We sell ready-to-fly ultra-micro planes and helicopters, and we need our own long-throw linear micro servo for them, built for us under contract. Figure on 100,000 a year. It has to move a pushrod 9.1 mm end to end, push or pull 79 gf (call it 0.78 N) at 3.7 V, and make an unloaded transit in 0.14 s. Complete with lead and plug it can't weigh more than 2.2 g, because these models notice every tenth. Play along the rod makes them wander, so keep it low. The servo should hold the surface against the air without running the battery down, and know where it is the moment it's switched on.

The airframes are fixed. Each has four posts, 1.5 mm tall, for screws through 1.3 mm holes, 15.1 mm apart along the throw and 13.8 mm across. The room is 30 mm along the throw, 19 mm across and 9.5 mm up from the tray, not counting the lead. The pushrod is 0.4, 0.5 or 0.6 mm wire depending on the model, and always leaves toward the tail. The receiver has a three-way JST SH socket, 1.0 mm pitch, and sends the usual 1 to 2 ms pulse every 20 ms. Power is one lithium cell, 3.2 to 4.2 V, and the socket is good for 0.4 A.

People fly these in gyms and on calm evenings, so think 5 to 35 °C and sometimes damp air. Surfaces get jammed in the grass with the stick held over, and that shouldn't burn the servo out.

---

## What the numbers ask for

The output must give 0.78 N in both directions over the whole 9.1 mm. A 0.14 s transit means 65 mm/s on average, so the top speed has to be higher. The worst steady load is a jammed surface with the motor stalled, because then every part of the drive carries what the motor can give. The 2.2 g limit rules out most enclosures. A 0.4 mm nylon cover over the top and four sides is about 1,000 mm² × 0.4 mm × 1.13 mg/mm³ = 0.45 g. The open mechanism comes to 1.9 g, so a cover would take it to 2.35 g. The servo stays open.

## A screw instead of an arm

A rotary arm swinging ±45° needs a 6.4 mm radius for this throw. With a small coreless motor at 70,000 rpm it would need about 530:1 for the same speed, which is four gear stages of nearly 5:1. It could also be driven backward by the air load.

An M1 × 0.25 screw does most of that reduction in one piece. Its lead angle is about 5.4°, so it holds by itself if thread friction is above about 0.08. Dry acetal on steel is nearer 0.2.

Putting the screw directly on the motor's shaft fails twice. In line, 13.4 mm of motor and 19.7 mm of screw housing make 33 mm, over the 30 mm allowed. The stalled motor would also push only 0.55 N. So motor and screw lie side by side, 4.2 mm apart, with one spur stage of 9 and 33 teeth, module 0.2.

The wheel is 6.84 mm across and dips 0.42 mm below the board's top face. The gears therefore run in front of the board's edge.

## Force and speed through the train

The motor is a bought 4 × 12 mm coreless type of 12 ohm, with 0.144 N mm at stall.

- **Screw torque:** 0.1437 × 3.67 × 0.9 = 0.47 N mm.
- **Thread:** at a friction of 0.2 it takes 0.14 N mm per newton. The rod pulls 2.45 mm above the screw and tilts the slider on its thread, which adds about 0.12.
- **Stall force:** 0.47 / 0.26 = 1.8 N. The rated 0.78 N needs 43 % of the available torque.
- **Speed:** 70,000 / 3.67 / 60 × 0.25 = 80 mm/s, or 0.114 s for the stroke before friction and the time to speed up.

The screw's root is 0.69 mm. Stalled at 3.7 V, the rod's offset bends it with at most 1.8 × 2.45 = 4.4 N mm, or about 137 MPa, and 14 % more on a full cell, against a yield point near 300 MPa for cold-worked C10C steel. Turning at rated force, it sees 59 MPa × 2.2 for the thread's notch = 130 MPa, under a fatigue limit near 180 MPa.

## Holding the screw without play

A plain thrust face on the 1.5 mm flange would cost 0.2 × 0.78 N × 0.6 mm = 0.09 N mm at rated force, on top of the 0.20 N mm that the thread and the tilt take. Two 1 × 3 × 1 mm ball bearings avoid that.

Only the front bearing locates the screw. Rearward thrust goes through the flange to the bearing and a shoulder in the frame. Forward thrust goes through a bonded journal and two lips staked over the outer ring. I estimate the bond at 40 N and the lips at 50 N, both to be tested, against 1.8 N.

The rear bearing slides on its journal. The nylon frame grows about 0.23 mm in damp air and 0.04 mm over 30 K, and the bearing has 0.35 mm before it meets the collar's head.

The rear journal can't be part of the screw, because the screw has to wind through the slider's thread. The screw ends in a plain 0.72 mm tail, and a brass collar bonded on afterwards brings the journal with it.

## Slider, slot and position sensor

The acetal slider is 4.5 mm long. Its 0.8 mm tab stands through a 1.0 mm slot in the frame, which stops it turning. Three holes of 0.5, 0.6 and 0.7 mm take the three rod wires. The slot is 15.9 mm long, so the tab stops 1.15 mm beyond each end of the stroke.

A sensor on the screw would have to count 36.4 turns and would forget them at power-off. Instead, a carbon strip and a silver strip are printed on the board under the slider, and a phosphor-bronze wiper joins them. The reading is absolute from the first moment. The contacts stay on the ink even at the hard stops.

## Board and frame as the structure

The 0.6 mm FR4 board is the base plate and carries the four mounting holes. The circuit, whose parts aren't in the model yet, must hang underneath within 1.3 mm, in the space that the 1.5 mm posts leave.

One PA6 moulding carries the mechanism: a channel with 0.6 mm walls for the screw, and a cradle with two hoops for the motor. The hoops are bored 3.96 mm for the 4 mm can, and a drop of glue at each secures it. Two pegs locate the frame over the strips, and four 0.8 × 2.5 mm thread-forming screws hold it from below.

## Making 100,000 a year

Frame, slider, wheel and pinion are injection moulded. The frame's core comes from below and also forms the insides of the hoops. That asks for 1° of draft, and for 3° on the hoop faces where the core shuts on the cavity. Side cores form the bearing seats.

The screw is headed from 0.84 mm wire and its thread is rolled, so no long thin bar has to be turned. The collar is turned, because its bore and journal must run true. The wiper is stamped and formed in a progressive die. Motor, bearings, screws and plug are bought.

## Wires

Three 0.6 mm wires run from the rear of the board to the plug. Their joints are buried in compound, which takes the strain. The motor's two wires loop to pads beside it.

## Assembly and service

1. Stake the wiper under the slider.
2. Bond the front bearing on the screw.
3. Press the rear bearing into the frame and put the slider in from below.
4. Wind the screw through the slider, press the front bearing home and stake the lips.
5. Bond the collar. Press the wheel on with the screw's tail on an anvil, so that the bearings don't carry the press force.
6. Push the motor, with its pinion, in from the rear and glue it.
7. Screw the frame to the board, solder, and pour the compound.

The staked and bonded joints don't come apart. A worn servo is replaced whole.

## Check against the brief

- **Stroke, 9.1 mm:** met, with 1.15 mm spare at each end.
- **Force, 0.78 N at 3.7 V:** met by calculation, 1.8 N at stall.
- **Transit, 0.14 s:** to be tested. The estimate is 0.14 s, with no margin. If it is slower, the gear ratio must come down.
- **Mass, 2.2 g:** met if the circuit's parts stay under 0.3 g. Without them, 0.96 g bought, about 0.8 g made and 0.1 g of wire come to 1.9 g.
- **Room, 30 × 19 × 9.5 mm:** met. It is 26.4 mm over the shaft tips, about 17.3 mm over the motor's wire, and 8.5 mm above the tray.
- **Posts, rod wires and plug:** rod wires and plug are met. The posts stay open until the buyer gives their diameter and the screw heads': they must be no more than 2.3 mm across, since the head of a frame screw lies close beside one, with small screw heads at two of them. Otherwise lug and compound must move.
- **Current, 0.4 A:** met at stall, where 4.2 V / 13 ohm with the bridge, plus 3 mA for the logic, is 0.33 A. Reversal is to be tested: at full speed the motor's own voltage adds to the cell's and can nearly double the current for some milliseconds, which the firmware must hold down by pulsing the bridge.
- **Holding without power:** met by the screw's lead angle, which needs a friction of 0.08 and has about 0.2.
- **Position at switch-on:** met by the printed strips.
- **Pulse and 3.2 to 4.2 V:** not shown. The firmware must read the one, and the circuit's parts be chosen for the other.
- **Low play:** to be tested. It comes from the thread, the front bearing and the 0.1 mm by which each rod hole exceeds its wire.
- **Damp and 5 to 35 °C:** the float covers the growth; running in damp air is to be tested. If screw or bearings rust, they must be stainless.
- **Jammed surface:** to be tested. The firmware must rest the motor for 2 s after 0.3 s of stall, which on a full cell averages (0.32 A)² × 12 ohm × 0.3 / 2.3 = 0.16 W in the coil.

The weak spots are these:

- Struck at full speed, the slot's ends jam the thread until the wheel is turned back by hand. The firmware, still to be written, must keep the slider off them. The strike's force on the front bearing's bond and lips has to be worked out.
- The gears, thread and strips are open to dust. A full cover is too heavy; if dust stops them in a test, they need a small shield.
- The rod can leave only to the rear, since the wheel blocks the front. A 0.6 mm rod clears the rear arch by about 0.1 mm. If it must slope down, the holes have to go up, into the 1 mm of free height.
- On the motor's side, the compound comes within about 0.9 mm of the centre of the rear mounting hole, and a lug of the frame within 1.1 mm of the front one, so those two screws need small heads.

design.py (build123d, millimetres) builds the pieces and their assembly, and ends with product, the parts list, where each made piece names the folder of its shop programs. Its other words: bodies: what moves as one, the first standing still; joins: how the copies of a body hold; joints: a tree, each at 0 in the pose drawn; flexible: thin and springy; couples: gears, screws, belts and cables; cables: drawn only; order: each copy with the way it comes from, and how far; show: about six seconds of the product at work; stands: false if it is held, hung or bolted down; mounted: what a wall, door or bench holds; set: formed after fitting; part_of: the larger machine; in_place: wound, tied or threaded where it sits; carries: the load of its use; yearly: how many are made in a year; spec: the ratings, loads, sizes and flows of such a product; drives: what moves each axis; tools: tool points with their payload; tolerances: datums, sizes and fits that matter, by piece. Part 1 of 2:

FILE: design.py
"""Open-frame long-throw linear micro servo, 1.9 g, with two ball bearings.

x runs across the board, y along the lead screw from the gears to the collar.
Places on the servo are measured from the front left corner of the board's top face.
"""
from math import acos, atan2, cos, degrees, pi, radians, sin, sqrt, tan

from build123d import *


ON_BASE = (Align.CENTER, Align.CENTER, Align.MIN)
DRAFT = 1
LEAN = tan(radians(DRAFT))

# Board
BOARD_W, BOARD_L, BOARD_T = 16.9, 18.2, 0.6
CHIP_ROOM = 1.3  # the circuit hangs under the board
DECK = CHIP_ROOM + BOARD_T
EAR_L, EAR_R, CUTBACK_R = 3.2, 0.2, 0.5
CUTBACK_MOTOR_SIDE = 0.55
CUTBACK_SCREW_SIDE = 1.5
MOUNT_D, MOUNT_INSET = 1.3, 1.55
MOUNTS = [(x, y) for x in (MOUNT_INSET, BOARD_W - MOUNT_INSET) for y in (MOUNT_INSET, BOARD_L - MOUNT_INSET)]
MOTOR_PADS = [(15.2, 5.7), (14.6, 11.8)]  # red, blue
LEAD_PADS = [(10.5 + 1.4 * k, 16.3) for k in range(3)]  # signal, supply, ground
OPEN_VIAS, VIA_D = [(13.6, 4.4), (15.5, 8.3)], 0.3
MOTOR_BEAD_D, MOTOR_BEAD_H = 1.7, 0.8
INSULATION_END, CORE_D = (-0.9, 0.1, 0.7), 0.28  # where a motor wire's insulation ends, from its pad
LEAD_BEAD_D, LEAD_BEAD_H, LEAD_H = 1.0, 0.5, 0.35  # under the compound

# Gears: one spur stage
MODULE, PRESSURE_ANGLE, SHIFT, BACKLASH = 0.2, 20, 0.3, 0.07
PINION_TEETH, PINION_D, PINION_L, PINION_FRONT = 9, 2.25, 1.75, -3.25
WHEEL_TEETH, WHEEL_D, WHEEL_T, WHEEL_FRONT = 33, 6.84, 0.7, -2.9
HUB_D, DEDENDUM, ROOT_R = 2.2, 1.35, 0.25 * MODULE
GATE_MARK_D, GATE_MARK_DEEP = 0.5, 0.04
RATIO = WHEEL_TEETH / PINION_TEETH
CENTRES = MODULE * (WHEEL_TEETH + PINION_TEETH) / 2
PINION_GRIP, WHEEL_GRIP = 0.01, 0.03  # interference of the two nylon bores, to which the knurls' crests add 0.05
GEAR_BORE_BAND = [-0.055, 0.03]  # under and over size, so that the widest bore still grips its knurl
LEAD_IN = 0.1

# The two shafts
SCREW_X, SCREW_H, MOTOR_H = 6.4, 3.0, 2.6
MOTOR_X = SCREW_X + sqrt(CENTRES**2 - (SCREW_H - MOTOR_H) ** 2)
MESH_ANGLE = degrees(atan2(SCREW_H - MOTOR_H, MOTOR_X - SCREW_X))

# Ball bearing 681, open
BEARING_BORE, BEARING_D, BEARING_W = 1, 3, 1
INNER_RING_D, OUTER_RING_BORE, BEARING_CHAMFER, BALL_D, BALLS = 1.55, 2.45, 0.05, 0.6, 6
BALL_CIRCLE = (BEARING_BORE + BEARING_D) / 2

# Frame: channel
WALL = 0.6
CHANNEL_FRONT, CHANNEL_REAR = -1.2, 18.5
CHANNEL_W, CHANNEL_H, SHOULDER_R = 4.2, 4.5, 0.6
ROOF_H = 4.05  # underside of the roof
END_WALL, SLOT_W = 1.9, 1.0
SLOT_FRONT, SLOT_REAR = CHANNEL_FRONT + END_WALL, CHANNEL_REAR - END_WALL
END_WALLS = ((CHANNEL_FRONT, 1), (CHANNEL_REAR, -1))  # outer face, and the way inward
HUMP_R, HUMP_L, HUMP_BLEND = 2.1, 1.6, 0.25  # the end walls arch over the bearings
LEDGE_L, LEDGE_H = 0.55, 1.2
CORINGS = ((CHANNEL_FRONT + WALL, SLOT_FRONT - WALL), (SLOT_REAR + 0.95, CHANNEL_REAR + LEDGE_L - WALL))  # under the end walls
CORING_H, ROOM_R, INSIDE_R, BLEND_R = 0.65, 0.25, 0.15, 0.1
SEAT_D = BEARING_D - 0.03  # seat of bearing 681, pressed
SEAT_BAND = [-0.065, 0.03]  # under and over size, so that the widest seat still centres its bearing
LIP_ANGLES, LIP_SPAN = (145, 325), 80  # two lips, heat-staked over the front bearing's outer ring, hold it on its shoulder
LIP_D, LIP_BORE, LIP_T, RIB_BORE = 3.8, 2.55, 0.3, 3.1  # they are moulded as ribs that stand clear of the seat
SEAT_RELIEF_D, SEAT_RELIEF_L, SCREW_PASS_D = 2.2, 0.2, 1.3

# Frame: cradle, hoops and lugs
CRADLE_FRONT, CRADLE_REAR, CRADLE_SIDE = -0.35, 12.0, 13.2
CRADLE_H, CRADLE_NOSE_H, EDGE_R = 1.95, 2.25, 0.15
NOSE_NOTCH_D = 2.5
HOOP_FRONTS, HOOP_W = (2.5, 6.7), 1.35  # halfway up from the cradle to the crown
SHUT_OFF = 3  # degrees by which the faces of the hoops and their windows lean, where the mould's core shuts on its cavity
HOOP_R = CRADLE_SIDE - MOTOR_X - MOTOR_H * LEAN
CROWN_W, CROWN_H, NOTCH_W, NOTCH_H = 2.9, 3.4, 1.35, 2.8  # heights above the motor's axis
LUG_R, LUG_BLEND = 0.85, 0.45
MOTOR_LUGS = [(13.4, 1.7), (13.4, 8.9)]
FAR_LUGS = [(3.75, 1.3), (3.75, 16.3)]
LUGS = MOTOR_LUGS + FAR_LUGS
PEGS = [(9.0, 1.4), (SCREW_X, 17.1)]  # locate the frame over the strips
PEG_D, PEG_L, PEG_HOLE_D = 0.6, 0.5, 0.8

# Frame screws, thread-forming
FIXING_D, FIXING_PITCH, FIXING_L, FIXING_HEAD_D, FIXING_HEAD_H = 0.8, 0.25, 2.5, 1.6, 0.35
PILOT_D, FIXING_PASS_D = 0.64, 1.0

# Motor: coreless, 4 x 12; lengths from the can's front shoulder
SUPPLY_VOLTS, MOTOR_OHMS, MOTOR_RPM = 3.7, 12, 70000
MOTOR_FRONT = CRADLE_FRONT + WALL
CAN_D, CAN_L, CAN_WALL = 4, 11.8, 0.2
MOTOR_SEAT_D = CAN_D - 0.04
NOSE_D, NOSE_L, NOSE_TIP_D, NOSE_TIP_L = 2.3, 0.85, 2.0, 1.3
SHAFT_D, SHAFT_OUT, SHAFT_IN = 0.7, 5.05, 11.2
SHAFT_KNURL_L, SHAFT_KNURL_H, SHAFT_KNURLS = 1.2, 0.03, 10  # ordered with the motor, under the pinion
SLEEVE_D, BUSH_D, BUSH_L, SLEEVE_END = 1.5, 1.1, 1.0, 7.9
SLEEVE_FRONT = -NOSE_TIP_L - 0.05
MAGNET_D, MAGNET_FRONT = 2.7, 0.8
COIL_D, COIL_BORE, COIL_FRONT, COIL_END = 3.4, 2.9, 0.6, 9.2
COMMUTATOR_D, COMMUTATOR_L, COIL_FLANGE_T = 1.2, 1.4, 0.7
THRUST_HUB_D, ROTOR_END_PLAY = 1.0, 0.1  # the hub runs against the rear bush and keeps the coil off the can's front wall
CAP_RIM_D, CAP_RIM_T = 3.95, 0.3
CAP_FRONT, BRUSH_ROOM_D, BRUSH_ROOM_END = 9.6, 3.1, 10.8
TERMINAL_R, TERMINAL_D, TERMINAL_ANGLE = 1.15, 0.3, 45
BRUSH_T, BRUSH_W = 0.06, 0.5
MOTOR_END = CAN_L + CAP_RIM_T
CRIMP_ANGLE, CRIMP_W, CRIMP_L, CRIMP_DEEP = 65, 0.6, 0.5, 0.15  # two dents in the can's rim hold the cap
DAB_R, DAB_H = 1.3, 0.3

# Lead screw, M1 x 0.25 right hand; lengths from the front bearing's outer face
THREAD_D, PITCH = 1, 0.25
STOCK_D = 0.84  # wire at the thread's rolling diameter; the crests rise to 0.98 and pass through the front bearing
KNURL_L, FLANGE_D, FLANGE_T = 0.9, 1.5, 0.35
JOURNAL_D = BEARING_BORE - 0.02  # bonded seat of the front bearing 681, which alone locates the screw, both ways
SPIGOT_D = BEARING_BORE - 0.01  # sliding seat of the rear bearing 681, which floats
FLOAT = 0.35  # between rear bearing and collar: the nylon frame grows 0.23 in damp air (1.3 %) and 0.04 in 30 K
COLLAR_START = CHANNEL_REAR - CHANNEL_FRONT + FLOAT
THREAD_START, THREAD_END = 1.5, 18.5
TAIL_D, TIP_R, SCREW_END = 0.72, 0.3, 22.8  # the tail is plain, and passes through the slider's 0.75 core hole
WHEEL_L = CHANNEL_FRONT - FLANGE_T - WHEEL_FRONT  # the hub stops on the flange
WHEEL_BORE_L = KNURL_L + 0.05
COLLAR_D, COLLAR_L, COLLAR_R = 1.5, 1.35, 0.25
COLLAR_BORE = 0.75  # slips over the tail, with 0.03 of play for retaining compound
SPIGOT_L, SPIGOT_CHAMFER = COLLAR_START - THREAD_END, 0.04  # it stops on the shoulder at the thread's end

# Slider; heights above the board
STROKE = 9.1
SLIDER_Y = 7.25
SLIDER_L, TAB_T, TAB_H, TAB_R = 4.5, 0.8, 6.4, 0.9
FOOT_W, FOOT_BOTTOM, FOOT_TOP = 2.7, 1.1, 2.1
BODY_W, BODY_TOP, SLIDER_BLEND = 2.0, 3.85, 0.12
ROD_HOLES, ROD_PITCH, ROD_H = (0.5, 0.6, 0.7), 1.3, 5.45  # for pushrod wire of 0.4 to 0.6
STUDS = (-0.65, 0.95)  # along the slider
STUD_D, STUD_HEAD_D, STUD_HEAD_H = 0.5, 1.0, 0.2  # the staking tip reaches them between the wiper's fingers
MID_STROKE = (SLOT_FRONT + SLOT_REAR) / 2
TRAVEL = [MID_STROKE - STROKE / 2 - SLIDER_Y, MID_STROKE + STROKE / 2 - SLIDER_Y]

# Position sensor
STRIP_GAUGE, STRIP_W, STRIP_FRONT, STRIP_REAR = 1.6, 1.0, 1.2, 14.0
STRIP_T = 0.05  # the ink is 0.015 thick; it is drawn as one layer with the lands and mask under it
WIPER_T, WIPER_BEND_R, FINGER_W = 0.08, 0.18, 0.4
WIPER_W = STRIP_GAUGE + FINGER_W
WIPER_START, LEG_L, WEB_L, TIP_L = -1.3, 3.2, 0.1, 0.3
WIPER_BENDS = (90, 82, 45)  # leg to web, web to fingers, fingers to tips
WIPER_PRELOAD = 6  # degrees by which the fingers stand further open when free: 0.33 at the tips, 0.04 N each
WIPER_REACH = FOOT_BOTTOM - STRIP_T
FINGER_L = (WIPER_REACH - 2 * (WIPER_BEND_R + WIPER_T) - WEB_L) / cos(radians(WIPER_BENDS[1]))
FINGER_ROOT = 0.3
STUD_HOLE_D = 0.6

# Strain relief: its outline on the board, and (height, scale) of its contours
COMPOUND_OUTLINE = [(11.7, 13.2), (12.4, 12.3), (13.4, 12.2), (14.1, 12.8), (15.0, 13.1), (15.6, 14.2), (15.6, 15.2), (14.7, 15.9),
                    (14.4, 16.7), (14.7, 17.5), (14.0, 18.1), (12.4, 18.2), (10.9, 18.0), (9.9, 17.3), (9.7, 16.1), (10.7, 15.2), (11.3, 14.3)]
COMPOUND_MIDDLE = (12.5, 16.5)
COMPOUND_CONTOURS = [(0, 1), (0.4, 0.98), (0.75, 0.88), (1.02, 0.66), (1.16, 0.36), (1.2, 0.06)]

# Plug: JST SH, three ways, with ears; x across, y from the mating face
PLUG_PITCH, PLUG_L, PLUG_H, PLUG_W, PLUG_KEY_W, PLUG_KEY_H = 1.0, 5.0, 2.3, 3.5, 4.0, 1.65
PLUG_EARS_W, PLUG_EAR_L, PLUG_EAR_H, PLUG_HEEL = 6.0, 1.15, 1.8, 0.5
WAY_W, WAY_FLOOR, WAY_ROOF, WAY_FRONT = 0.7, 0.35, 1.75, 0.4
PIN_H, PIN_HOLE = 0.8, 0.35
LANCE_W, LANCE_TIP, LANCE_ROOT, WINDOW_FRONT, WINDOW_W = 0.7, 1.6, 3.6, 0.9, 3.1
CONTACT_END = 3.8
PLUG_PLACE = Location((33.55, 1.7, 1.35), (-8, 18, 22))
WIRE_D = 0.6


def across(y):
    """The plane across the servo at y: sketch x is x, sketch y is height, and its normal points to the front."""
    return Plane.XZ.offset(-y)


def turned(profile):
    """The half section of a round piece, from (radius, z) points."""
    with BuildSketch(Plane.XZ) as half:
        Polygon(*profile, align=None)
    return half.sketch


def tube(outside, bore, start, end):
    with BuildPart() as part:
        with BuildSketch(Plane.XY.offset(start)):
            Circle(outside / 2)
            Circle(bore / 2, mode=Mode.SUBTRACT)
        extrude(amount=end - start)
    return part.part


def near(corners, *points):
    """The corner or edge nearest to each point."""
    return [corners.sort_by_distance(point)[0] for point in points]


def gear_outline(teeth, shift, outside):
    """Involute spur teeth, the first one on +x."""
    pitch_r = MODULE * teeth / 2
    base_r, root_r, tip_r = pitch_r * cos(radians(PRESSURE_ANGLE)), pitch_r + MODULE * (shift - DEDENDUM), outside / 2
    thickness = MODULE * (pi / 2 + 2 * shift * tan(radians(PRESSURE_ANGLE))) - BACKLASH / 2

    def involute(r):
        angle = acos(min(base_r / r, 1))
        return tan(angle) - angle

    def flank_point(r, side):
        angle = thickness / (2 * pitch_r) + involute(pitch_r) - involute(r)
        return (r * cos(angle), side * r * sin(angle))

    start_r = max(base_r, root_r)
    radii = [start_r + (tip_r - start_r) * (k / 4) ** 1.5 for k in range(5)]
    with BuildSketch(mode=Mode.PRIVATE) as tooth:
        with BuildLine():
            for side in (-1, 1):
                Spline(*[flank_point(r, side) for r in radii])
                Line(flank_point(root_r - MODULE, side), flank_point(start_r, side))
            RadiusArc(flank_point(tip_r, 1), flank_point(tip_r, -1), tip_r)
            Line(flank_point(root_r - MODULE, 1), flank_point(root_r - MODULE, -1))
        make_face()
    with BuildSketch() as gear:
        Circle(root_r)
        with PolarLocations(0, teeth):
            add(tooth.sketch)
        fillet([v for v in gear.vertices() if abs(Vector(v).length - root_r) < 0.001], ROOT_R)
    return gear.sketch


def board_outline():
    with BuildSketch() as outline:
        Rectangle(BOARD_W, BOARD_L, align=Align.MIN)
        with Locations((0, BOARD_L / 2)):
            RectangleRounded(2 * CUTBACK_SCREW_SIDE, BOARD_L - 2 * EAR_L, CUTBACK_R, mode=Mode.SUBTRACT)
        with Locations((BOARD_W, BOARD_L / 2)):
            SlotOverall(BOARD_L - 2 * EAR_L, 2 * CUTBACK_MOTOR_SIDE, rotation=90, mode=Mode.SUBTRACT)
        fillet([v for v in outline.vertices() if min(v.X, BOARD_W - v.X) < 0.01], EAR_R)
    return outline.sketch


def make_board():
    with BuildPart() as board:
        extrude(board_outline(), amount=BOARD_T)
        for places, diameter in ((MOUNTS, MOUNT_D), (LUGS, FIXING_PASS_D), (PEGS, PEG_HOLE_D), (OPEN_VIAS, VIA_D)):
            with Locations(*places):
                Hole(diameter / 2)
    return board.part


def make_strip():
    with BuildPart() as strip:
        with BuildSketch():
            RectangleRounded(STRIP_W, STRIP_REAR - STRIP_FRONT, 0.2)
        extrude(amount=STRIP_T)
    return strip.part


def channel_section(height):
    with BuildSketch() as section:
        with Locations((SCREW_X, 0)):
            Trapezoid(CHANNEL_W, height, 90 - DRAFT, align=(Align.CENTER, Align.MIN))
    return section.sketch


def hump(face_y, inward):
    """The arch of an end wall over its bearing, with a soft step down to the channel's roof."""
    with BuildPart() as arch:
        Cylinder(HUMP_R, HUMP_L, align=ON_BASE)
        fillet(arch.edges().group_by(Axis.Z)[-1], 0.45)
    placed = Location((SCREW_X, face_y, SCREW_H), (-90 * inward, 0, 0)) * arch.part
    return split(placed, Plane.XY.offset(CHANNEL_H - SHOULDER_R / 2), mode=Mode.PRIVATE)


def hoop_wedge():
    """The room between a hoop's two leaning faces, from the frame's underside to above the crown."""
    foot_w = HOOP_W + (CRADLE_H + MOTOR_H + CROWN_H) * tan(radians(SHUT_OFF))
    with BuildPart() as wedge:
        with BuildSketch(Plane.YZ):
            with Locations((HOOP_W / 2, -MOTOR_H)):
                Trapezoid(foot_w, MOTOR_H + CROWN_H + WALL, 90 - SHUT_OFF, align=(Align.CENTER, Align.MIN))
        extrude(amount=CAN_D, both=True)
    return wedge.part


def hoop_band():
    """A hoop's outside, about the motor's axis and from y = 0 back: a ring with a raised bridge, which runs into the channel's shoulder."""
    shoulder = (SCREW_X + CHANNEL_W / 2 - SHOULDER_R - MOTOR_X, CHANNEL_H - SHOULDER_R - MOTOR_H)
    with BuildPart() as band:
        with BuildSketch(across(HOOP_W / 2)) as section:
            Circle(HOOP_R)
            Rectangle(2 * HOOP_R, HOOP_R, align=(Align.CENTER, Align.MAX), mode=Mode.SUBTRACT)
            with Locations((0, -MOTOR_H)):
                Trapezoid(2 * (HOOP_R + MOTOR_H * LEAN), MOTOR_H, 90 - DRAFT, align=(Align.CENTER, Align.MIN))
            with Locations((0, CAN_D / 2)):
                Trapezoid(CROWN_W, CROWN_H - CAN_D / 2, 68, align=(Align.CENTER, Align.MIN))
            Polygon((shoulder[0], 0), (0, 0), (0, CROWN_H), shoulder, align=None)
            fillet(near(section.vertices(), (-1.2, 2.5), (1.4, 2.2)), 1.5)
            fillet([v for v in near(section.vertices(), (-0.9, CROWN_H), (0.9, CROWN_H))], 0.9)
        extrude(amount=HOOP_W, both=True)
        add(hoop_wedge(), mode=Mode.INTERSECT)
        fillet([e for e in band.edges().filter_by(Axis.Y, reverse=True) if e.center().Z > 0.3 and e.center().X > shoulder[0] + 0.05], EDGE_R)
    return band.part


def hoop_opening():
    """A hoop's inside, open downward through the cradle."""
    with BuildPart() as opening:
        with BuildSketch(across(HOOP_W / 2)) as section:
            Circle(MOTOR_SEAT_D / 2)
            Rectangle(MOTOR_SEAT_D, MOTOR_H, align=(Align.CENTER, Align.MAX))
            with Locations((0, NOTCH_H)):
                Trapezoid(NOTCH_W, 1.1, 80, align=(Align.CENTER, Align.MAX))
            fillet(near(section.vertices(), (-0.6, 1.9), (0.6, 1.9)), 0.3)
            fillet(section.vertices().group_by(Axis.Y)[-1], 0.25)
        extrude(amount=HOOP_W, both=True)
        add(hoop_wedge(), mode=Mode.INTERSECT)
    return opening.part


def bearing_pocket(face_y, inward):
    """Lead-in, seat, relief for the inner ring and the screw's way through an end wall."""
    relief_end = BEARING_W + SEAT_RELIEF_L
    with BuildPart() as pocket:
        with BuildSketch(Plane.XZ) as half:
            Polygon((0, 0), (SEAT_D / 2 + LEAD_IN / 2, 0), (SEAT_D / 2, LEAD_IN), (SEAT_D / 2, BEARING_W), (SEAT_RELIEF_D / 2, BEARING_W),
                    (SEAT_RELIEF_D / 2, relief_end), (SCREW_PASS_D / 2, relief_end), (SCREW_PASS_D / 2, END_WALL), (0, END_WALL), align=None)
            fillet(near(half.vertices(), (SEAT_D / 2, BEARING_W)), BEARING_CHAMFER)
            fillet(near(half.vertices(), (SEAT_RELIEF_D / 2, relief_end)), INSIDE_R)
        revolve(axis=Axis.Z)
    return Location((SCREW_X, face_y, SCREW_H), (-90 * inward, 0, 0)) * pocket.part


def bearing_lips(staked):
    """Two arcs round the front seat: moulded as ribs, then rolled flat over the outer ring by a hot tool."""
    bore = LIP_BORE if staked else RIB_BORE
    height = LIP_T * (LIP_D**2 - LIP_BORE**2) / (LIP_D**2 - bore**2)
    with BuildPart() as lips:
        for angle in LIP_ANGLES:
            with BuildSketch(Plane.XZ.rotated((0, 0, angle - LIP_SPAN / 2))) as section:
                with Locations((bore / 2, 0)):
                    Rectangle((LIP_D - bore) / 2, height, align=Align.MIN)
                fillet(section.vertices().group_by(Axis.Y)[-1], BLEND_R)
            revolve(axis=Axis.Z, revolution_arc=LIP_SPAN)
    return across(CHANNEL_FRONT) * Pos(SCREW_X, SCREW_H) * lips.part


def lug_bar(wall_x, inner_x, front, rear, height, lugs=()):
    """A low drafted bar with round outer corners, its screw lugs blended into the wall at wall_x."""
    with BuildPart() as bar:
        with BuildSketch() as plan:
            with Locations(((wall_x + inner_x) / 2, (front + rear) / 2)):
                Rectangle(abs(wall_x - inner_x), rear - front)
            for lug in lugs:
                with Locations(lug):
                    Circle(LUG_R)
            fillet([v for v in plan.vertices() if abs(v.X - wall_x) < 0.01], LUG_BLEND)
        extrude(amount=height)
        draft(bar.faces().filter_by(Axis.Z, reverse=True), Plane.XY, DRAFT)
        fillet([e for e in bar.edges().group_by(Axis.Z)[-1] if abs(e.center().X - inner_x) > 0.1], EDGE_R)
    return bar.part


def room(front, rear, height):
    """A drafted hollow between the channel's side walls, from the underside up."""
    with BuildPart() as hollow:
        with BuildSketch():
            with Locations((SCREW_X, (front + rear) / 2)):
                Rectangle(CHANNEL_W - 2 * WALL, rear - front)
        extrude(amount=height, taper=DRAFT)
        fillet([e for e in hollow.edges() if e.center().Z > 0.1], ROOM_R)
    return hollow.part


def make_frame(staked=True):
    channel_left = SCREW_X - CHANNEL_W / 2
    cradle_left = SCREW_X + CHANNEL_W / 2 - WALL / 2
    hoop_places = [(MOTOR_X, y, MOTOR_H) for y in HOOP_FRONTS]
    with BuildPart() as frame:
        # channel, with arched end walls and a ledge at the rear
        extrude(across(CHANNEL_FRONT) * channel_section(CHANNEL_H), amount=CHANNEL_REAR - CHANNEL_FRONT, dir=(0, 1, 0))
        fillet(frame.edges().filter_by(Axis.Y).group_by(Axis.Z)[-1], SHOULDER_R)
        for y, inward in END_WALLS:
            add(hump(y, inward))
        extrude(across(CHANNEL_REAR) * channel_section(LEDGE_H), amount=LEDGE_L, dir=(0, 1, 0))
        fillet(near(frame.edges(), (SCREW_X, CHANNEL_REAR + LEDGE_L, LEDGE_H), (SCREW_X, CHANNEL_REAR, LEDGE_H)), ROOM_R)

        # cradle, higher at the front, and the four lugs
        add(lug_bar(CRADLE_SIDE, cradle_left, CRADLE_FRONT, CRADLE_REAR, CRADLE_H, MOTOR_LUGS))
        add(lug_bar(CRADLE_SIDE, cradle_left, CRADLE_FRONT, HOOP_FRONTS[0] + HOOP_W / 2, CRADLE_NOSE_H))
        add(lug_bar(channel_left + 0.08, channel_left + WALL, CHANNEL_FRONT + 0.2, CHANNEL_REAR - 0.2, CRADLE_H, FAR_LUGS))

        # hoops, the motor's bed and the notch for its nose
        with Locations(*hoop_places):
            add(hoop_band())
        for diameter, front in ((MOTOR_SEAT_D, MOTOR_FRONT), (NOSE_NOTCH_D, CRADLE_FRONT)):
            with BuildSketch(across(CRADLE_REAR)):
                with Locations((MOTOR_X, MOTOR_H)):
                    Circle(diameter / 2)
            extrude(amount=CRADLE_REAR - front, mode=Mode.SUBTRACT)
        fillet(near(frame.edges(), (MOTOR_X, MOTOR_FRONT, MOTOR_H - MOTOR_SEAT_D / 2)), INSIDE_R)
        with Locations(*hoop_places):
            add(hoop_opening(), mode=Mode.SUBTRACT)

        # the slider's room and the corings, open underneath, and the slot that guides the tab
        add(room(SLOT_FRONT - ROOF_H * LEAN, SLOT_REAR + ROOF_H * LEAN, ROOF_H), mode=Mode.SUBTRACT)
        for front, rear in CORINGS:
            add(room(front, rear, CORING_H), mode=Mode.SUBTRACT)
        with BuildSketch(Plane.XY.offset(CHANNEL_H)):
            with Locations((SCREW_X, MID_STROKE)):
                RectangleRounded(SLOT_W, SLOT_REAR - SLOT_FRONT, INSIDE_R)
        extrude(amount=ROOF_H - ROOM_R - CHANNEL_H, mode=Mode.SUBTRACT)
        for y, inward in END_WALLS:
            add(bearing_pocket(y, inward), mode=Mode.SUBTRACT)
        add(bearing_lips(staked))

        # blends of the arches into the roof, and of cradle and hoops into the channel's wall
        fillet(near(frame.edges(), *[(SCREW_X, y + inward * HUMP_L, CHANNEL_H) for y, inward in END_WALLS]), HUMP_BLEND)
        wall_x = SCREW_X + CHANNEL_W / 2
        fillet(near(frame.edges(), (wall_x, HOOP_FRONTS[0] - HOOP_W, CRADLE_NOSE_H), *[(wall_x, y + 2 * HOOP_W, CRADLE_H) for y in HOOP_FRONTS]), BLEND_R)
        fillet(near(frame.edges(), *[(wall_x, y + side, SCREW_H) for y in HOOP_FRONTS for side in (0, HOOP_W)]), BLEND_R)

        # pilot holes and locating pegs
        with Locations(*LUGS):
            Cylinder(PILOT_D / 2, CRADLE_H, align=ON_BASE, mode=Mode.SUBTRACT)
        with Locations(*[(x, y, -PEG_L) for x, y in PEGS]):
            Cylinder(PEG_D / 2, PEG_L, align=ON_BASE)
        chamfer(frame.edges().group_by(Axis.Z)[0], LEAD_IN)
    return frame.part


def make_frame_screw():
    with BuildPart() as screw:
        revolve(turned([(0, -FIXING_L), (FIXING_D / 2 - LEAD_IN, -FIXING_L), (FIXING_D / 2, LEAD_IN - FIXING_L), (FIXING_D / 2, 0),
                        (FIXING_HEAD_D / 2, 0), (FIXING_HEAD_D / 2, FIXING_HEAD_H), (0, FIXING_HEAD_H)]), Axis.Z)
        fillet(screw.edges().group_by(Axis.Z)[-1], 0.15)
        with BuildSketch(Plane.XY.offset(FIXING_HEAD_H)):
            Rectangle(0.85, 0.2)
            Rectangle(0.2, 0.85)
        extrude(amount=-0.25, mode=Mode.SUBTRACT)
    return screw.part


def make_outer_ring():
    with BuildPart() as ring:
        add(tube(BEARING_D, OUTER_RING_BORE, 0, BEARING_W))
        chamfer(ring.edges().filter_by(GeomType.CIRCLE).group_by(SortBy.RADIUS)[-1], BEARING_CHAMFER)
        with Locations((0, 0, BEARING_W / 2)):
            Torus(BALL_CIRCLE / 2, BALL_D / 2 + 0.01, mode=Mode.SUBTRACT)
    return ring.part


def make_inner_ring():
    # balls and cage, which run at their own speed, are one solid with the inner ring
    with BuildPart() as ring:
        add(tube(INNER_RING_D, BEARING_BORE, 0, BEARING_W))
        with Locations((0, 0, BEARING_W / 2)):
            with PolarLocations(BALL_CIRCLE / 2, BALLS):
                Sphere(BALL_D / 2)
        add(tube(BALL_CIRCLE + 0.2, BALL_CIRCLE - 0.2, BEARING_W / 2 - 0.08, BEARING_W / 2 + 0.08))
    return ring.part


def make_lead_screw():
    """Knurled end for the wheel, flange, journal, thread, and a plain tail for the collar."""
    # the rolled thread and the knurl are drawn as plain cylinders
    r, stock_r, tail_r, front = THREAD_D / 2, STOCK_D / 2, TAIL_D / 2, -FLANGE_T - KNURL_L
    with BuildPart() as screw:
        revolve(turned([(0, front), (stock_r - LEAD_IN, front), (stock_r, front + LEAD_IN), (stock_r, -FLANGE_T), (FLANGE_D / 2, -FLANGE_T), (FLANGE_D / 2, 0),
                        (JOURNAL_D / 2, 0), (JOURNAL_D / 2, BEARING_W), (r, THREAD_START), (r, THREAD_END - LEAD_IN), (stock_r, THREAD_END),
                        (tail_r, THREAD_END), (tail_r, SCREW_END), (0, SCREW_END)]), Axis.Z)
        fillet(screw.edges().group_by(Axis.Z)[-1], TIP_R)
    return screw.part


def make_collar():
    """Bonded on the screw's tail. Its spigot is the rear journal, and its head keeps the rear bearing in."""
    spigot_r, bore_r = SPIGOT_D / 2, COLLAR_BORE / 2
    with BuildPart() as collar:
        revolve(turned([(bore_r, -SPIGOT_L), (spigot_r - SPIGOT_CHAMFER, -SPIGOT_L), (spigot_r, SPIGOT_CHAMFER - SPIGOT_L), (spigot_r, 0), (COLLAR_D / 2, 0),
                        (COLLAR_D / 2, COLLAR_L), (bore_r, COLLAR_L)]), Axis.Z)
        fillet(collar.edges().group_by(Axis.Z)[-1].sort_by(SortBy.RADIUS)[-1], COLLAR_R)
    return collar.part


def make_wheel():
    bore_r = (STOCK_D - WHEEL_GRIP) / 2
    with BuildPart() as wheel:
        extrude(gear_outline(WHEEL_TEETH, -SHIFT, WHEEL_D), amount=WHEEL_T, dir=(0, 0, 1))
        Cylinder(HUB_D / 2, WHEEL_L, align=ON_BASE)
        fillet(wheel.faces().filter_by(Plane.XY).sort_by(Axis.Z)[1].inner_wires()[0].edges(), 0.25)
        revolve(turned([(0, WHEEL_L - WHEEL_BORE_L), (bore_r, WHEEL_L - WHEEL_BORE_L), (bore_r, WHEEL_L - LEAD_IN), (bore_r + LEAD_IN, WHEEL_L), (0, WHEEL_L)]),
                Axis.Z, mode=Mode.SUBTRACT)
        Cylinder(GATE_MARK_D / 2, GATE_MARK_DEEP, align=ON_BASE, mode=Mode.SUBTRACT)
    return wheel.part


def make_pinion():
    bore_r = (SHAFT_D - PINION_GRIP) / 2
    with BuildPart() as pinion:
        extrude(gear_outline(PINION_TEETH, SHIFT, PINION_D), amount=PINION_L, dir=(0, 0, 1))
        revolve(turned([(0, 0), (bore_r, 0), (bore_r, PINION_L - LEAD_IN), (bore_r + LEAD_IN, PINION_L), (0, PINION_L)]), Axis.Z, mode=Mode.SUBTRACT)
    return pinion.part


def make_slider(staked=True):
    """About the screw's axis. Before staking, the two studs under the foot are straight."""
    bottom, foot_top, body_top, top = (h - SCREW_H for h in (FOOT_BOTTOM, FOOT_TOP, BODY_TOP, TAB_H))
    with BuildPart() as slider:
        with BuildSketch(Plane.XZ) as section:
            with Locations((0, bottom)):
                for width, level in ((FOOT_W, foot_top), (BODY_W, body_top), (TAB_T, top)):
                    Rectangle(width, level - bottom, align=(Align.CENTER, Align.MIN))
            for width, level, radius in ((FOOT_W, foot_top, 0.2), (BODY_W, foot_top, SLIDER_BLEND), (BODY_W, body_top, 0.45), (TAB_T, body_top, SLIDER_BLEND)):
                fillet(near(section.vertices(), (-width / 2, level), (width / 2, level)), radius)
        extrude(amount=SLIDER_L / 2, both=True)
        fillet(slider.edges().filter_by(Axis.X).group_by(Axis.Z)[-1], TAB_R)
        fillet([e for e in slider.edges() if abs(e.center().Y) > 1 and e.center().Z > bottom + 0.1 and abs(e.center().X) > 0.1], EDGE_R)
        with Locations(across(-SLIDER_L / 2)):
            CounterSinkHole(THREAD_D / 2, THREAD_D / 2 + LEAD_IN, counter_sink_angle=90)
        for k, diameter in enumerate(ROD_HOLES):
            with Locations(Plane.YZ * Pos((k - 1) * ROD_PITCH, ROD_H - SCREW_H)):
                Hole(diameter / 2)
        stud_l = WIPER_T + (0 if staked else STUD_HEAD_H * (STUD_HEAD_D / STUD_D) ** 2)
        with Locations(*[(0, y, bottom - stud_l) for y in STUDS]):
            Cylinder(STUD_D / 2, stud_l, align=ON_BASE)
            if staked:
                Cylinder(STUD_HEAD_D / 2, STUD_HEAD_H, align=(Align.CENTER, Align.CENTER, Align.MAX))
    return slider.part


def make_wiper():
    """The leg lies along x on z = 0, and two fingers fold back over it."""
    middle_r = WIPER_BEND_R + WIPER_T / 2
    with BuildPart() as wiper:
        with BuildSketch(Plane.XZ):
            with BuildLine():
                run = Line((0, WIPER_T / 2), (LEG_L, WIPER_T / 2))
                for angle, length in zip(WIPER_BENDS, (WEB_L, FINGER_L, TIP_L)):
                    bend = JernArc(run @ 1, run % 1, middle_r, angle)
                    run = Line(bend @ 1, bend @ 1 + (bend % 1) * length)
            trace(line_width=WIPER_T)
        extrude(amount=WIPER_W / 2, both=True)
        with BuildSketch(Plane.XY.offset(2 * WIPER_T)):
            with Locations((LEG_L - FINGER_ROOT, 0)):
                SlotOverall(2 * LEG_L, STRIP_GAUGE - FINGER_W, align=(Align.MAX, Align.CENTER))
        extrude(amount=WIPER_REACH, mode=Mode.SUBTRACT)
        with Locations(*[(y - WIPER_START, 0) for y in STUDS]):
            Cylinder(STUD_HOLE_D / 2, WIPER_T, align=ON_BASE, mode=Mode.SUBTRACT)
    return wiper.part


def make_motor_can():
    r, inside = CAN_D / 2, CAN_D / 2 - CAN_WALL
    with BuildPart() as can:
        with BuildSketch(Plane.XZ) as half:
            Polygon((SLEEVE_D / 2, -NOSE_TIP_L), (NOSE_TIP_D / 2, -NOSE_TIP_L), (NOSE_TIP_D / 2, -NOSE_L), (NOSE_D / 2, -NOSE_L), (NOSE_D / 2, 0), (r, 0),
                    (r, CAN_L), (inside, CAN_L), (inside, CAN_WALL), (SLEEVE_D / 2, CAN_WALL), align=None)
            fillet(near(half.vertices(), (r, 0)), 0.3)
            fillet(near(half.vertices(), (NOSE_TIP_D / 2, -NOSE_TIP_L), (NOSE_D / 2, 0)), 0.15)
            fillet(near(half.vertices(), (NOSE_D / 2, -NOSE_L)), 0.1)
        revolve(axis=Axis.Z)
        with BuildSketch(Plane.XY.offset(CAN_L)):
            with PolarLocations(r, 2, start_angle=CRIMP_ANGLE):
                Rectangle(2 * CRIMP_DEEP, CRIMP_W)
        extrude(amount=-CRIMP_L, taper=15, mode=Mode.SUBTRACT)
    return can.part


def make_motor_sleeve():
    return tube(SLEEVE_D, BUSH_D, SLEEVE_FRONT, SLEEVE_END)


def make_motor_bush():
    return tube(BUSH_D, SHAFT_D + 0.03, 0, BUSH_L)


def make_motor_magnet():
    return tube(MAGNET_D, SLEEVE_D, MAGNET_FRONT, SLEEVE_END)


def make_motor_coil():
    return tube(COIL_D, COIL_BORE, COIL_FRONT, COIL_END)


def make_motor_commutator():
    """Three segments on the flange that carries the coil, and a thrust hub in front of it."""
    with BuildPart() as commutator:
        add(tube(COMMUTATOR_D, SHAFT_D, COIL_END, COIL_END + COMMUTATOR_L))
        with PolarLocations(COMMUTATOR_D / 2, 3):
            Box(0.2, 0.06, 2 * CAN_L, mode=Mode.SUBTRACT)
        add(tube(COIL_BORE, SHAFT_D, COIL_END - COIL_FLANGE_T, COIL_END))
        add(tube(THRUST_HUB_D, SHAFT_D, SLEEVE_END + ROTOR_END_PLAY, COIL_END - COIL_FLANGE_T))
    return commutator.part


def make_motor_shaft():
    with BuildPart() as shaft:
        with Locations((0, 0, -SHAFT_OUT)):
            Cylinder(SHAFT_D / 2, SHAFT_OUT + SHAFT_IN, align=ON_BASE)
        fillet(shaft.edges().filter_by(GeomType.CIRCLE), 0.15)
        with BuildSketch(Plane.XY.offset(PINION_FRONT + PINION_L / 2 - MOTOR_FRONT)):
            with PolarLocations(SHAFT_D / 2 - SHAFT_KNURL_H, SHAFT_KNURLS):
                RegularPolygon(2 * SHAFT_KNURL_H, 4)
        extrude(amount=SHAFT_KNURL_L / 2, both=True)
    return shaft.part


def make_motor_cap():
    """White end cap with the brushes' room, the shaft's thrust seat and two terminal holes."""
    seat_r, plug_r = SHAFT_D / 2 + 0.05, CAN_D / 2 - CAN_WALL
    with BuildPart() as cap:
        revolve(turned([(BRUSH_ROOM_D / 2, CAP_FRONT), (plug_r, CAP_FRONT), (plug_r, CAN_L), (CAP_RIM_D / 2, CAN_L), (CAP_RIM_D / 2, MOTOR_END), (0, MOTOR_END),
                        (0, SHAFT_IN), (seat_r, SHAFT_IN), (seat_r, BRUSH_ROOM_END), (BRUSH_ROOM_D / 2, BRUSH_ROOM_END)]), Axis.Z)
        fillet(cap.edges().group_by(Axis.Z)[-1], 0.08)
        with PolarLocations(TERMINAL_R, 2):
            Cylinder(TERMINAL_D / 2, MOTOR_END, align=ON_BASE, mode=Mode.SUBTRACT)
    return cap.part


def make_motor_brush():
    """A terminal post through the cap, and a leaf that lies tangent on the commutator."""
    level = COIL_END + COMMUTATOR_L - BRUSH_W - 0.2
    slant = degrees(acos((COMMUTATOR_D + BRUSH_T) / 2 / TERMINAL_R))
    with BuildPart() as brush:
        with Locations((TERMINAL_R, 0, level)):
            Cylinder(TERMINAL_D / 2, MOTOR_END - level, align=ON_BASE)
            with Locations(Rot(0, 0, slant + 90)):
                Box(1.4, BRUSH_T, BRUSH_W, align=(Align.MIN, Align.CENTER, Align.MIN))
    return brush.part


def make_glue_dab():
    """A drop on the can that runs in under a hoop's bridge; about the motor's axis, at the hoop's front face."""
    with BuildPart() as dab:
        with Locations((0, 0, CAN_D / 2 + DAB_H - DAB_R)):
            Sphere(DAB_R)
        Cylinder(CAN_D / 2, 4 * DAB_R, rotation=(90, 0, 0), mode=Mode.SUBTRACT)
        add(hoop_band() - hoop_opening(), mode=Mode.SUBTRACT)
    return dab.part


def make_bead(diameter, height):
    with BuildPart() as bead:
        with BuildSketch(Plane.XZ):
            Ellipse(diameter / 2, height)
            Rectangle(diameter, 2 * height, align=Align.MIN, mode=Mode.INTERSECT)
        revolve(axis=Axis.Z)
    return bead.part


def make_motor_solder():
    """A bead with the wire's tinned end curling into it."""
    with BuildPart() as joint:
        add(make_bead(MOTOR_BEAD_D, MOTOR_BEAD_H))
        with BuildLine() as curl:
            ThreePointArc(INSULATION_END, (-0.85, -0.35, 0.4), (-0.35, -0.4, 0.25))
        with BuildSketch(Plane(INSULATION_END, z_dir=curl.line % 0)):
            Circle(CORE_D / 2)
        sweep()
    return joint.part


def make_lead_solder():
    return make_bead(LEAD_BEAD_D, LEAD_BEAD_H)


# The wires' ways above the board, each from its solder joint
SIGNAL_WAY = [(*LEAD_PADS[0], LEAD_H), (11.8, 18.0, 0.4), (14.4, 19.3, -0.3), (17.5, 18.6, 0.5), (20.8, 17.8, 0.9), (23.3, 17.8, 1.1), (25.2, 18.3, 1.1), (26.9, 18.7, 0.6),
              (28.8, 18.2, 0.3), (30.9, 18.0, 0.7), (32.9, 17.8, 1.2), (34.5, 16.3, 0.6), (33.6, 13.3, 0.1), (32.7, 10.7, 0.1), (31.4, 8.3, 0.1)]
SUPPLY_WAY = [(*LEAD_PADS[1], LEAD_H), (12.6, 18.1, 0.9), (14.5, 20.1, 0.3), (17.6, 19.4, 0.3), (20.4, 18.8, 0.4), (23.1, 18.6, 0.3), (25.7, 17.9, 0.5),
              (28.1, 18.0, 1.1), (29.9, 18.9, 0.8), (32.4, 18.7, 0), (33.0, 15.6, 0), (32.6, 13.4, 0.5), (32.5, 10.4, 0.9), (32.0, 8.2, 0.4)]
GROUND_WAY = [(*LEAD_PADS[2], LEAD_H), (13.6, 18.2, 0.7), (15.4, 19.8, 1.1), (18.8, 20.0, 0.5), (21.3, 20.1, 0.4), (23.6, 19.4, 0.1), (26.1, 19.7, -0.1),
              (28.6, 19.8, -0.3), (31.3, 18.6, -0.1), (33.4, 16.7, 0.8), (34.3, 14.6, 1.0), (34.0, 10.9, 0.6), (32.9, 8.4, 0)]
LEAD_WAYS = (SIGNAL_WAY, SUPPLY_WAY, GROUND_WAY)
RED_WAY = [tuple(Vector(MOTOR_PADS[0]) + INSULATION_END), (16.0, 7.8, 1.5), (17.0, 9.5, 1.9), (16.7, 11.0, 2.2), (15.5, 12.3, 2.6), (13.8, 13.7, 2.4), (12.2, 13.7, 2.1)]
BLUE_WAY = [tuple(Vector(MOTOR_PADS[1]) + INSULATION_END), (13.5, 13.0, 1.2), (13.6, 14.2, 1.6), (13.2, 15.4, 2.1), (12.3, 16.1, 2.6), (10.9, 16.1, 3.0), (9.8, 15.2, 3.5), (9.5, 14.0, 3.6)]


def make_compound():
    """White compound poured over the lead's joints; the wires leave it at the rear."""
    middle, ring = Vector(COMPOUND_MIDDLE), [Vector(point) for point in COMPOUND_OUTLINE]
    with BuildPart() as compound:
        for height, size in COMPOUND_CONTOURS:
            with BuildSketch(Plane.XY.offset(height)):
                with BuildLine():
                    Spline(*[middle + (point - middle) * size for point in ring], periodic=True)
                make_face()
            ring = [(a + b * 4 + c) / 6 for a, b, c in zip(ring[-1:] + ring[:-1], ring, ring[1:] + ring[:1])]  # each contour is smoother than the one below
        loft()
        with Locations(*LEAD_PADS):
            add(make_lead_solder(), mode=Mode.SUBTRACT)
        for way in LEAD_WAYS:
            start, heading = Vector(way[0]), Vector(way[1]) - Vector(way[0])
            with Locations(Plane(start, z_dir=heading)):
                Cylinder(WIRE_D / 2, 1.3 * heading.length, align=ON_BASE, mode=Mode.SUBTRACT)
    return compound.part


def make_plug_housing():
    with BuildPart() as plug:
        with BuildSketch(across(PLUG_L)) as section:
            Rectangle(PLUG_W, PLUG_H, align=(Align.CENTER, Align.MIN))
            with Locations((0, PLUG_KEY_H)):
                Rectangle(PLUG_KEY_W, PLUG_H - PLUG_KEY_H, align=(Align.CENTER, Align.MIN))
            chamfer(section.vertices().group_by(Axis.Y)[-1], 0.2)
            fillet(section.vertices().group_by(Axis.Y)[0], 0.2)
        extrude(amount=PLUG_L)
        fillet(plug.faces().sort_by(Axis.Y)[0].edges(), LEAD_IN)
        with BuildSketch(across(PLUG_L)):
            with Locations((0, PLUG_EAR_H)):
                RectangleRounded(PLUG_EARS_W, PLUG_EAR_H + 0.3, 0.15, align=(Align.CENTER, Align.MAX))
                RectangleRounded(PLUG_W, PLUG_EAR_H + PLUG_HEEL, 0.15, align=(Align.CENTER, Align.MAX))
        extrude(amount=PLUG_EAR_L)
        fillet([e for e in plug.edges().filter_by(Axis.Z) if abs(e.center().X) > PLUG_KEY_W / 2 + 0.5], LEAD_IN)
        with GridLocations(PLUG_PITCH, 0, 3, 1):
            with Locations((0, WAY_FRONT, WAY_FLOOR)):
                Box(WAY_W, PLUG_L, WAY_ROOF - WAY_FLOOR, align=(Align.CENTER, Align.MIN, Align.MIN), mode=Mode.SUBTRACT)
            with Locations((0, 0, PIN_H)):
                Box(PIN_HOLE, 2 * WAY_FRONT, PIN_HOLE, mode=Mode.SUBTRACT)
        with BuildSketch(Plane.XY.offset(WAY_ROOF)):  # a window that leaves three latching lances
            with Locations((0, WINDOW_FRONT)):
                Rectangle(WINDOW_W, LANCE_ROOT - WINDOW_FRONT, align=(Align.CENTER, Align.MIN))
            with Locations((0, LANCE_TIP)):
                with GridLocations(PLUG_PITCH, 0, 3, 1):
                    Rectangle(LANCE_W, LANCE_ROOT, align=(Align.CENTER, Align.MIN), mode=Mode.SUBTRACT)
        extrude(amount=PLUG_H, mode=Mode.SUBTRACT)
    return plug.part


def make_plug_contact():
    """A socket with a barb that stands in front of its lance, and a crimp barrel."""
    barb_top = PLUG_H - 0.15
    with BuildPart() as contact:
        with BuildSketch(Plane.YZ):
            Polygon((WAY_FRONT, WAY_FLOOR), (CONTACT_END, WAY_FLOOR), (CONTACT_END, PIN_H + 0.4), (2.4, PIN_H + 0.4), (2.2, WAY_ROOF), (LANCE_TIP, WAY_ROOF),
                    (LANCE_TIP, barb_top), (WINDOW_FRONT + 0.3, barb_top), (WINDOW_FRONT, WAY_ROOF), (WAY_FRONT, WAY_ROOF), align=None)
        extrude(amount=WIRE_D / 2, both=True)
        with Locations((0, WAY_FRONT, PIN_H)):
            Box(0.25, 3.2, 0.4, mode=Mode.SUBTRACT)
    return contact.part


def on_board(x, y, height=0):
    return Location((x, y, DECK + height))


def on_screw(y, turn=0):
    return on_board(SCREW_X, y, SCREW_H) * Rot(-90, 0, 0) * Rot(0, 0, turn)


def on_motor(y, turn=0):
    return on_board(MOTOR_X, y, MOTOR_H) * Rot(-90, 0, 0) * Rot(0, 0, turn)

if __name__ == "__main__":
    strip, outer_ring, inner_ring, bush, brush = make_strip(), make_outer_ring(), make_inner_ring(), make_motor_bush(), make_motor_brush()
    frame_screw, dab, motor_solder, lead_solder, contact = make_frame_screw(), make_glue_dab(), make_motor_solder(), make_lead_solder(), make_plug_contact()
    strip_y, bearing_ys = (STRIP_FRONT + STRIP_REAR) / 2, (CHANNEL_FRONT, CHANNEL_REAR - BEARING_W)
    assembly = Compound(children=[
        on_board(0, 0, -BOARD_T) * make_board(),  # Board-1
        on_board(SCREW_X - STRIP_GAUGE / 2, strip_y) * strip,  # Carbon strip-1
        on_board(SCREW_X + STRIP_GAUGE / 2, strip_y) * strip,  # Silver strip-1
        on_board(0, 0) * make_frame(),  # Frame-1
        *[on_board(x, y, -BOARD_T) * Rot(180, 0, 0) * frame_screw for x, y in LUGS],  # Frame screw
        *[on_screw(y) * outer_ring for y in bearing_ys],  # Bearing outer ring
        *[on_screw(y) * inner_ring for y in bearing_ys],  # Bearing inner ring
        on_screw(CHANNEL_FRONT) * make_lead_screw(),  # Lead screw-1
        on_screw(WHEEL_FRONT, MESH_ANGLE) * make_wheel(),  # Wheel-1
        on_screw(CHANNEL_FRONT + COLLAR_START) * make_collar(),  # Collar-1
        on_board(SCREW_X, SLIDER_Y, SCREW_H) * make_slider(),  # Slider-1
        on_board(SCREW_X, SLIDER_Y + WIPER_START, FOOT_BOTTOM) * Rot(0, 0, 90) * Rot(180, 0, 0) * make_wiper(),  # Wiper-1
        on_motor(MOTOR_FRONT) * make_motor_can(),  # Motor can-1
        on_motor(MOTOR_FRONT) * make_motor_sleeve(),  # Motor sleeve-1
        *[on_motor(MOTOR_FRONT + z) * bush for z in (SLEEVE_FRONT, SLEEVE_END - BUSH_L)],  # Motor bush
        on_motor(MOTOR_FRONT) * make_motor_magnet(),  # Motor magnet-1
        on_motor(MOTOR_FRONT, TERMINAL_ANGLE) * make_motor_cap(),  # Motor cap-1
        *[on_motor(MOTOR_FRONT, TERMINAL_ANGLE + turn) * brush for turn in (0, 180)],  # Motor brush
        on_motor(MOTOR_FRONT) * make_motor_shaft(),  # Motor shaft-1
        on_motor(MOTOR_FRONT) * make_motor_coil(),  # Motor coil-1
        on_motor(MOTOR_FRONT) * make_motor_commutator(),  # Motor commutator-1
        on_motor(PINION_FRONT, MESH_ANGLE) * make_pinion(),  # Pinion-1
        *[on_board(MOTOR_X, y, MOTOR_H) * dab for y in HOOP_FRONTS],  # Glue dab
        *[on_board(x, y) * motor_solder for x, y in MOTOR_PADS],  # Motor solder
        *[on_board(x, y) * lead_solder for x, y in LEAD_PADS],  # Lead solder
        on_board(0, 0) * make_compound(),  # Strain relief-1
        PLUG_PLACE * make_plug_housing(),  # Plug housing-1
        *[PLUG_PLACE * Pos(k * PLUG_PITCH, 0, 0) * contact for k in (-1, 0, 1)],  # Plug contact
    ])


def wire(colour, way, end, heading):
    """A wire along its way above the board, which enters its last point along heading."""
    points = [Vector(x, y, DECK + height) for x, y, height in way] + [end]
    headings = [points[1] - points[0]] + [(c - b).normalized() + (b - a).normalized() for a, b, c in zip(points, points[1:], points[2:])] + [heading]
    return {"d": WIRE_D, "finish": colour, "through": [["base", list(p), list(h.normalized())] for p, h in zip(points, headings)]}


def motor_wire(colour, way, turn):
    return wire(colour, way, (on_motor(MOTOR_FRONT, TERMINAL_ANGLE + turn) * Pos(TERMINAL_R, 0, MOTOR_END)).position, Vector(0, -1, 0))


def lead_wire(colour, way, k):
    mouth, crimp = ((PLUG_PLACE * Pos(k * PLUG_PITCH, y, PIN_H)).position for y in (PLUG_L, CONTACT_END))
    cable = wire(colour, way, mouth, crimp - mouth)
    cable["through"].append(["base", list(crimp), list((crimp - mouth).normalized())])
    return cable


def copies(name, count):
    return [f"{name}-{k + 1}" for k in range(count)]


MOTOR = f"coreless motor 4 x 12, knurled shaft {SHAFT_D}, {SUPPLY_VOLTS} V, {MOTOR_OHMS} ohm, {MOTOR_RPM} rpm"
BEARING = "ball bearing 681, 1 x 3 x 1, open"
PLUG = "plug JST SHR-03V-S-B, 3 ways, 1.0 pitch, 1 A, with crimped contacts"
STATOR = ["Motor can-1", "Motor sleeve-1", *copies("Motor bush", 2), "Motor magnet-1", "Motor cap-1", *copies("Motor brush", 2)]
ROTOR = ["Motor shaft-1", "Motor coil-1", "Motor commutator-1"]
RATED_NEWTONS, PEAK_NEWTONS, TRANSIT_SECONDS = 0.78, 1.8, 0.14
STALL_TORQUE = 0.144  # N mm at the motor's shaft
ROD_POINT = [SCREW_X, SLIDER_Y, DECK + ROD_H]

product = {
    "name": "Long-throw linear micro servo, 1.9 g",
    "yearly": 100000,
    "pieces": {
        "Board": {"folder": "board", "material": "FR4", "finish": "#0f5a32 plastic"},
        "Frame": {"folder": "frame", "material": "PA6", "finish": "#d6d8d6 plastic", "set": True},
        "Slider": {"folder": "slider", "material": "acetal (POM)", "finish": "#e0e1e2 plastic", "set": True,
                   "threads": [{"male": False, "d": THREAD_D, "pitch": PITCH, "from": [0, -SLIDER_L / 2, 0], "to": [0, SLIDER_L / 2, 0]}]},
        "Wiper": {"folder": "wiper", "material": "phosphor bronze", "finish": "phosphor bronze", "flexible": True},
        "Lead screw": {"folder": "lead_screw", "material": "cold-heading steel C10C", "finish": "blackened steel",
                       "threads": [{"male": True, "d": THREAD_D, "pitch": PITCH, "from": [0, 0, THREAD_START], "to": [0, 0, THREAD_END]}]},
        "Collar": {"folder": "collar", "material": "brass C360", "finish": "brass"},
        "Wheel": {"folder": "wheel", "material": "PA6", "finish": "#dadadc plastic"},
        "Pinion": {"folder": "pinion", "material": "PA6", "finish": "#dadadc plastic"},
        "Carbon strip": {"bought": "carbon resistor ink, printed as a potentiometer track of 10 kohm", "material": "carbon film", "finish": "black paint", "grams": 0.0005},
        "Silver strip": {"bought": "silver conductor ink, printed as a collector track", "material": "silver film", "finish": "silver", "grams": 0.001},
        "Frame screw": {"bought": "thread-forming screw 0.8 x 2.5, pan head, cross recess", "material": "steel", "finish": "nickel", "grams": 0.015,
                        "threads": [{"male": True, "d": FIXING_D, "pitch": -FIXING_PITCH, "from": [0, 0, 0], "to": [0, 0, -FIXING_L]}]},
        "Bearing outer ring": {"bought": BEARING, "material": "bearing steel 100Cr6", "finish": "steel", "grams": 0.017},
        "Bearing inner ring": {"bought": BEARING, "material": "bearing steel 100Cr6", "finish": "steel", "grams": 0.014},
        "Motor can": {"bought": MOTOR, "material": "steel, nickel plated", "finish": "nickel", "grams": 0.25},
        "Motor sleeve": {"bought": MOTOR, "material": "brass", "finish": "brass", "grams": 0.06},
        "Motor bush": {"bought": MOTOR, "material": "sintered bronze", "finish": "bronze", "grams": 0.004},
        "Motor magnet": {"bought": MOTOR, "material": "NdFeB", "finish": "steel", "grams": 0.2},
        "Motor cap": {"bought": MOTOR, "material": "PBT", "finish": "white plastic", "grams": 0.02},
        "Motor brush": {"bought": MOTOR, "material": "silver alloy", "finish": "silver", "grams": 0.002},
        "Motor shaft": {"bought": MOTOR, "material": "stainless steel 420", "finish": "steel", "grams": 0.048},
        "Motor coil": {"bought": MOTOR, "material": "copper", "finish": "copper", "grams": 0.11},
        "Motor commutator": {"bought": MOTOR, "material": "plastic with silver segments", "finish": "silver", "grams": 0.012},
        "Glue dab": {"bought": "acrylic adhesive, one drop", "material": "resin", "finish": "#a39272 plastic", "grams": 0.001},
        "Motor solder": {"bought": "solder SAC305, one bead", "material": "tin", "finish": "silver", "grams": 0.009},
        "Lead solder": {"bought": "solder SAC305, one small bead", "material": "tin", "finish": "silver", "grams": 0.002},
        "Strain relief": {"bought": "white potting compound, dispensed", "material": "resin", "finish": "#eeeee4 plastic", "grams": 0.025},
        "Plug housing": {"bought": PLUG, "material": "PBT", "finish": "white plastic", "grams": 0.045},
        "Plug contact": {"bought": PLUG, "material": "phosphor bronze", "finish": "tin", "grams": 0.008},
    },
    "bodies": {
        "base": ["Board-1"],
        "slider": ["Slider-1", "Wiper-1"],
        "screw": ["Lead screw-1", "Wheel-1", "Collar-1", *copies("Bearing inner ring", 2)],
        "rotor": [*ROTOR, "Pinion-1"],
    },
    "joins": [
        ["Carbon strip-1", "Board-1", "glue"], ["Silver strip-1", "Board-1", "glue"],  # ink, screen-printed and cured on the board
        ["Strain relief-1", "Board-1", "glue"],
        *[[ring, "Frame-1", "press"] for ring in copies("Bearing outer ring", 2)], ["Frame-1", "Bearing outer ring-1", "stake"],
        ["Motor can-1", "Frame-1", "press"], *[[dab, piece, "glue"] for dab in copies("Glue dab", 2) for piece in ("Motor can-1", "Frame-1")],
        ["Pinion-1", "Motor shaft-1", "press"], ["Wheel-1", "Lead screw-1", "press"], ["Collar-1", "Lead screw-1", "glue"],
        ["Bearing inner ring-1", "Lead screw-1", "glue"],  # the collar's anaerobic retaining compound; the rear ring has no join: it slides on the collar's spigot
        ["Slider-1", "Wiper-1", "stake"],
        *[[bead, "Board-1", "solder"] for bead in copies("Motor solder", 2) + copies("Lead solder", 3)],
    ],
    "joints": [
        {"name": "stroke", "type": "slide", "on": "base", "moves": "slider", "at": [SCREW_X, SLIDER_Y, DECK + SCREW_H], "axis": [0, 1, 0], "range": TRAVEL},
        {"name": "screw", "type": "hinge", "on": "base", "moves": "screw", "at": [SCREW_X, CHANNEL_FRONT, DECK + SCREW_H], "axis": [0, 1, 0]},
        {"name": "rotor", "type": "hinge", "on": "base", "moves": "rotor", "at": [MOTOR_X, MOTOR_FRONT, DECK + MOTOR_H], "axis": [0, 1, 0]},
    ],
    "couples": [
        {"follows": "screw", "drive": "stroke", "ratio": -360 / PITCH, "between": ["Lead screw-1", "Slider-1"]},
        {"follows": "rotor", "drive": "screw", "ratio": -RATIO, "between": ["Pinion-1", "Wheel-1"]},
    ],
    # 70,000 rpm through 33:9 and a lead of 0.25 give 80 mm/s; with friction and 15 ms to speed up, an unloaded transit takes 0.14 s.
    # Stalled, the motor gives 0.144 mN m and the screw 0.47 mN m. The thread takes 0.26 mN m a newton with the load at the holes: 1.8 N.
    # The thread's lead angle of 5 degrees locks itself. The slot's ends stop the tab 1.15 beyond each end of the stroke;
    # struck at full speed they would jam the thread, so the controller keeps the slider off them.
    # Thrust goes through the front bearing: rearward by flange and shoulder, forward by the journal's bond and the lips.
    "drives": [{"joint": "stroke", "by": ["Motor can-1", "Motor shaft-1"], "rated": RATED_NEWTONS, "peak": PEAK_NEWTONS, "speed": STROKE / TRANSIT_SECONDS, "brake": False}],
    "tools": [{"on": "Slider-1", "at": ROD_POINT, "payload_kg": 0.079}],
    # Supply: 3.7 V (3.2 to 4.2) from the receiver's cell, 0.33 A at most, through the 1 A plug: red is supply, brown is ground.
    # Logic rail: the same supply through an RC filter on the board, 3 mA, for the controller and the carbon strip.
    # Command: a pulse of 1 to 2 ms on the orange wire, through a series resistor to the controller.
    # Motor: 0.29 A stalled, from a bridge of four MOSFETs (1 ohm, 0.46 A) on the board, through the short red and blue wires.
    # Position sensor: the wiper joins the carbon strip to the silver strip, which a track leads to the controller's analog input; 1 Mohm pulls it down.
    # There is no brake, stop button or fan; at rest the bridge shorts the motor. The controller's firmware is not part of this design, but must keep these limits:
    # - Travel: any pulse is clipped to 1 to 2 ms, the stroke (11 to 87 % of the strip). Beyond it the bridge reverses, which stops full speed in 0.4 of the 1.15.
    # - Open wiper: a reading of zero, or one that falls by over 1 % a millisecond (the slider makes 0.8), shorts the motor.
    # - Stall: after 0.3 s of full drive without movement the motor rests for 2 s. The coil warms 9 K in a try, and 33 K on 0.16 W if the block lasts.
    "cables": [
        lead_wire("#e2621c plastic", SIGNAL_WAY, -1), lead_wire("#dc2820 plastic", SUPPLY_WAY, 0), lead_wire("#84403a plastic", GROUND_WAY, 1),
        motor_wire("#dc2820 plastic", RED_WAY, 0), motor_wire("#22409a plastic", BLUE_WAY, 180),
    ],
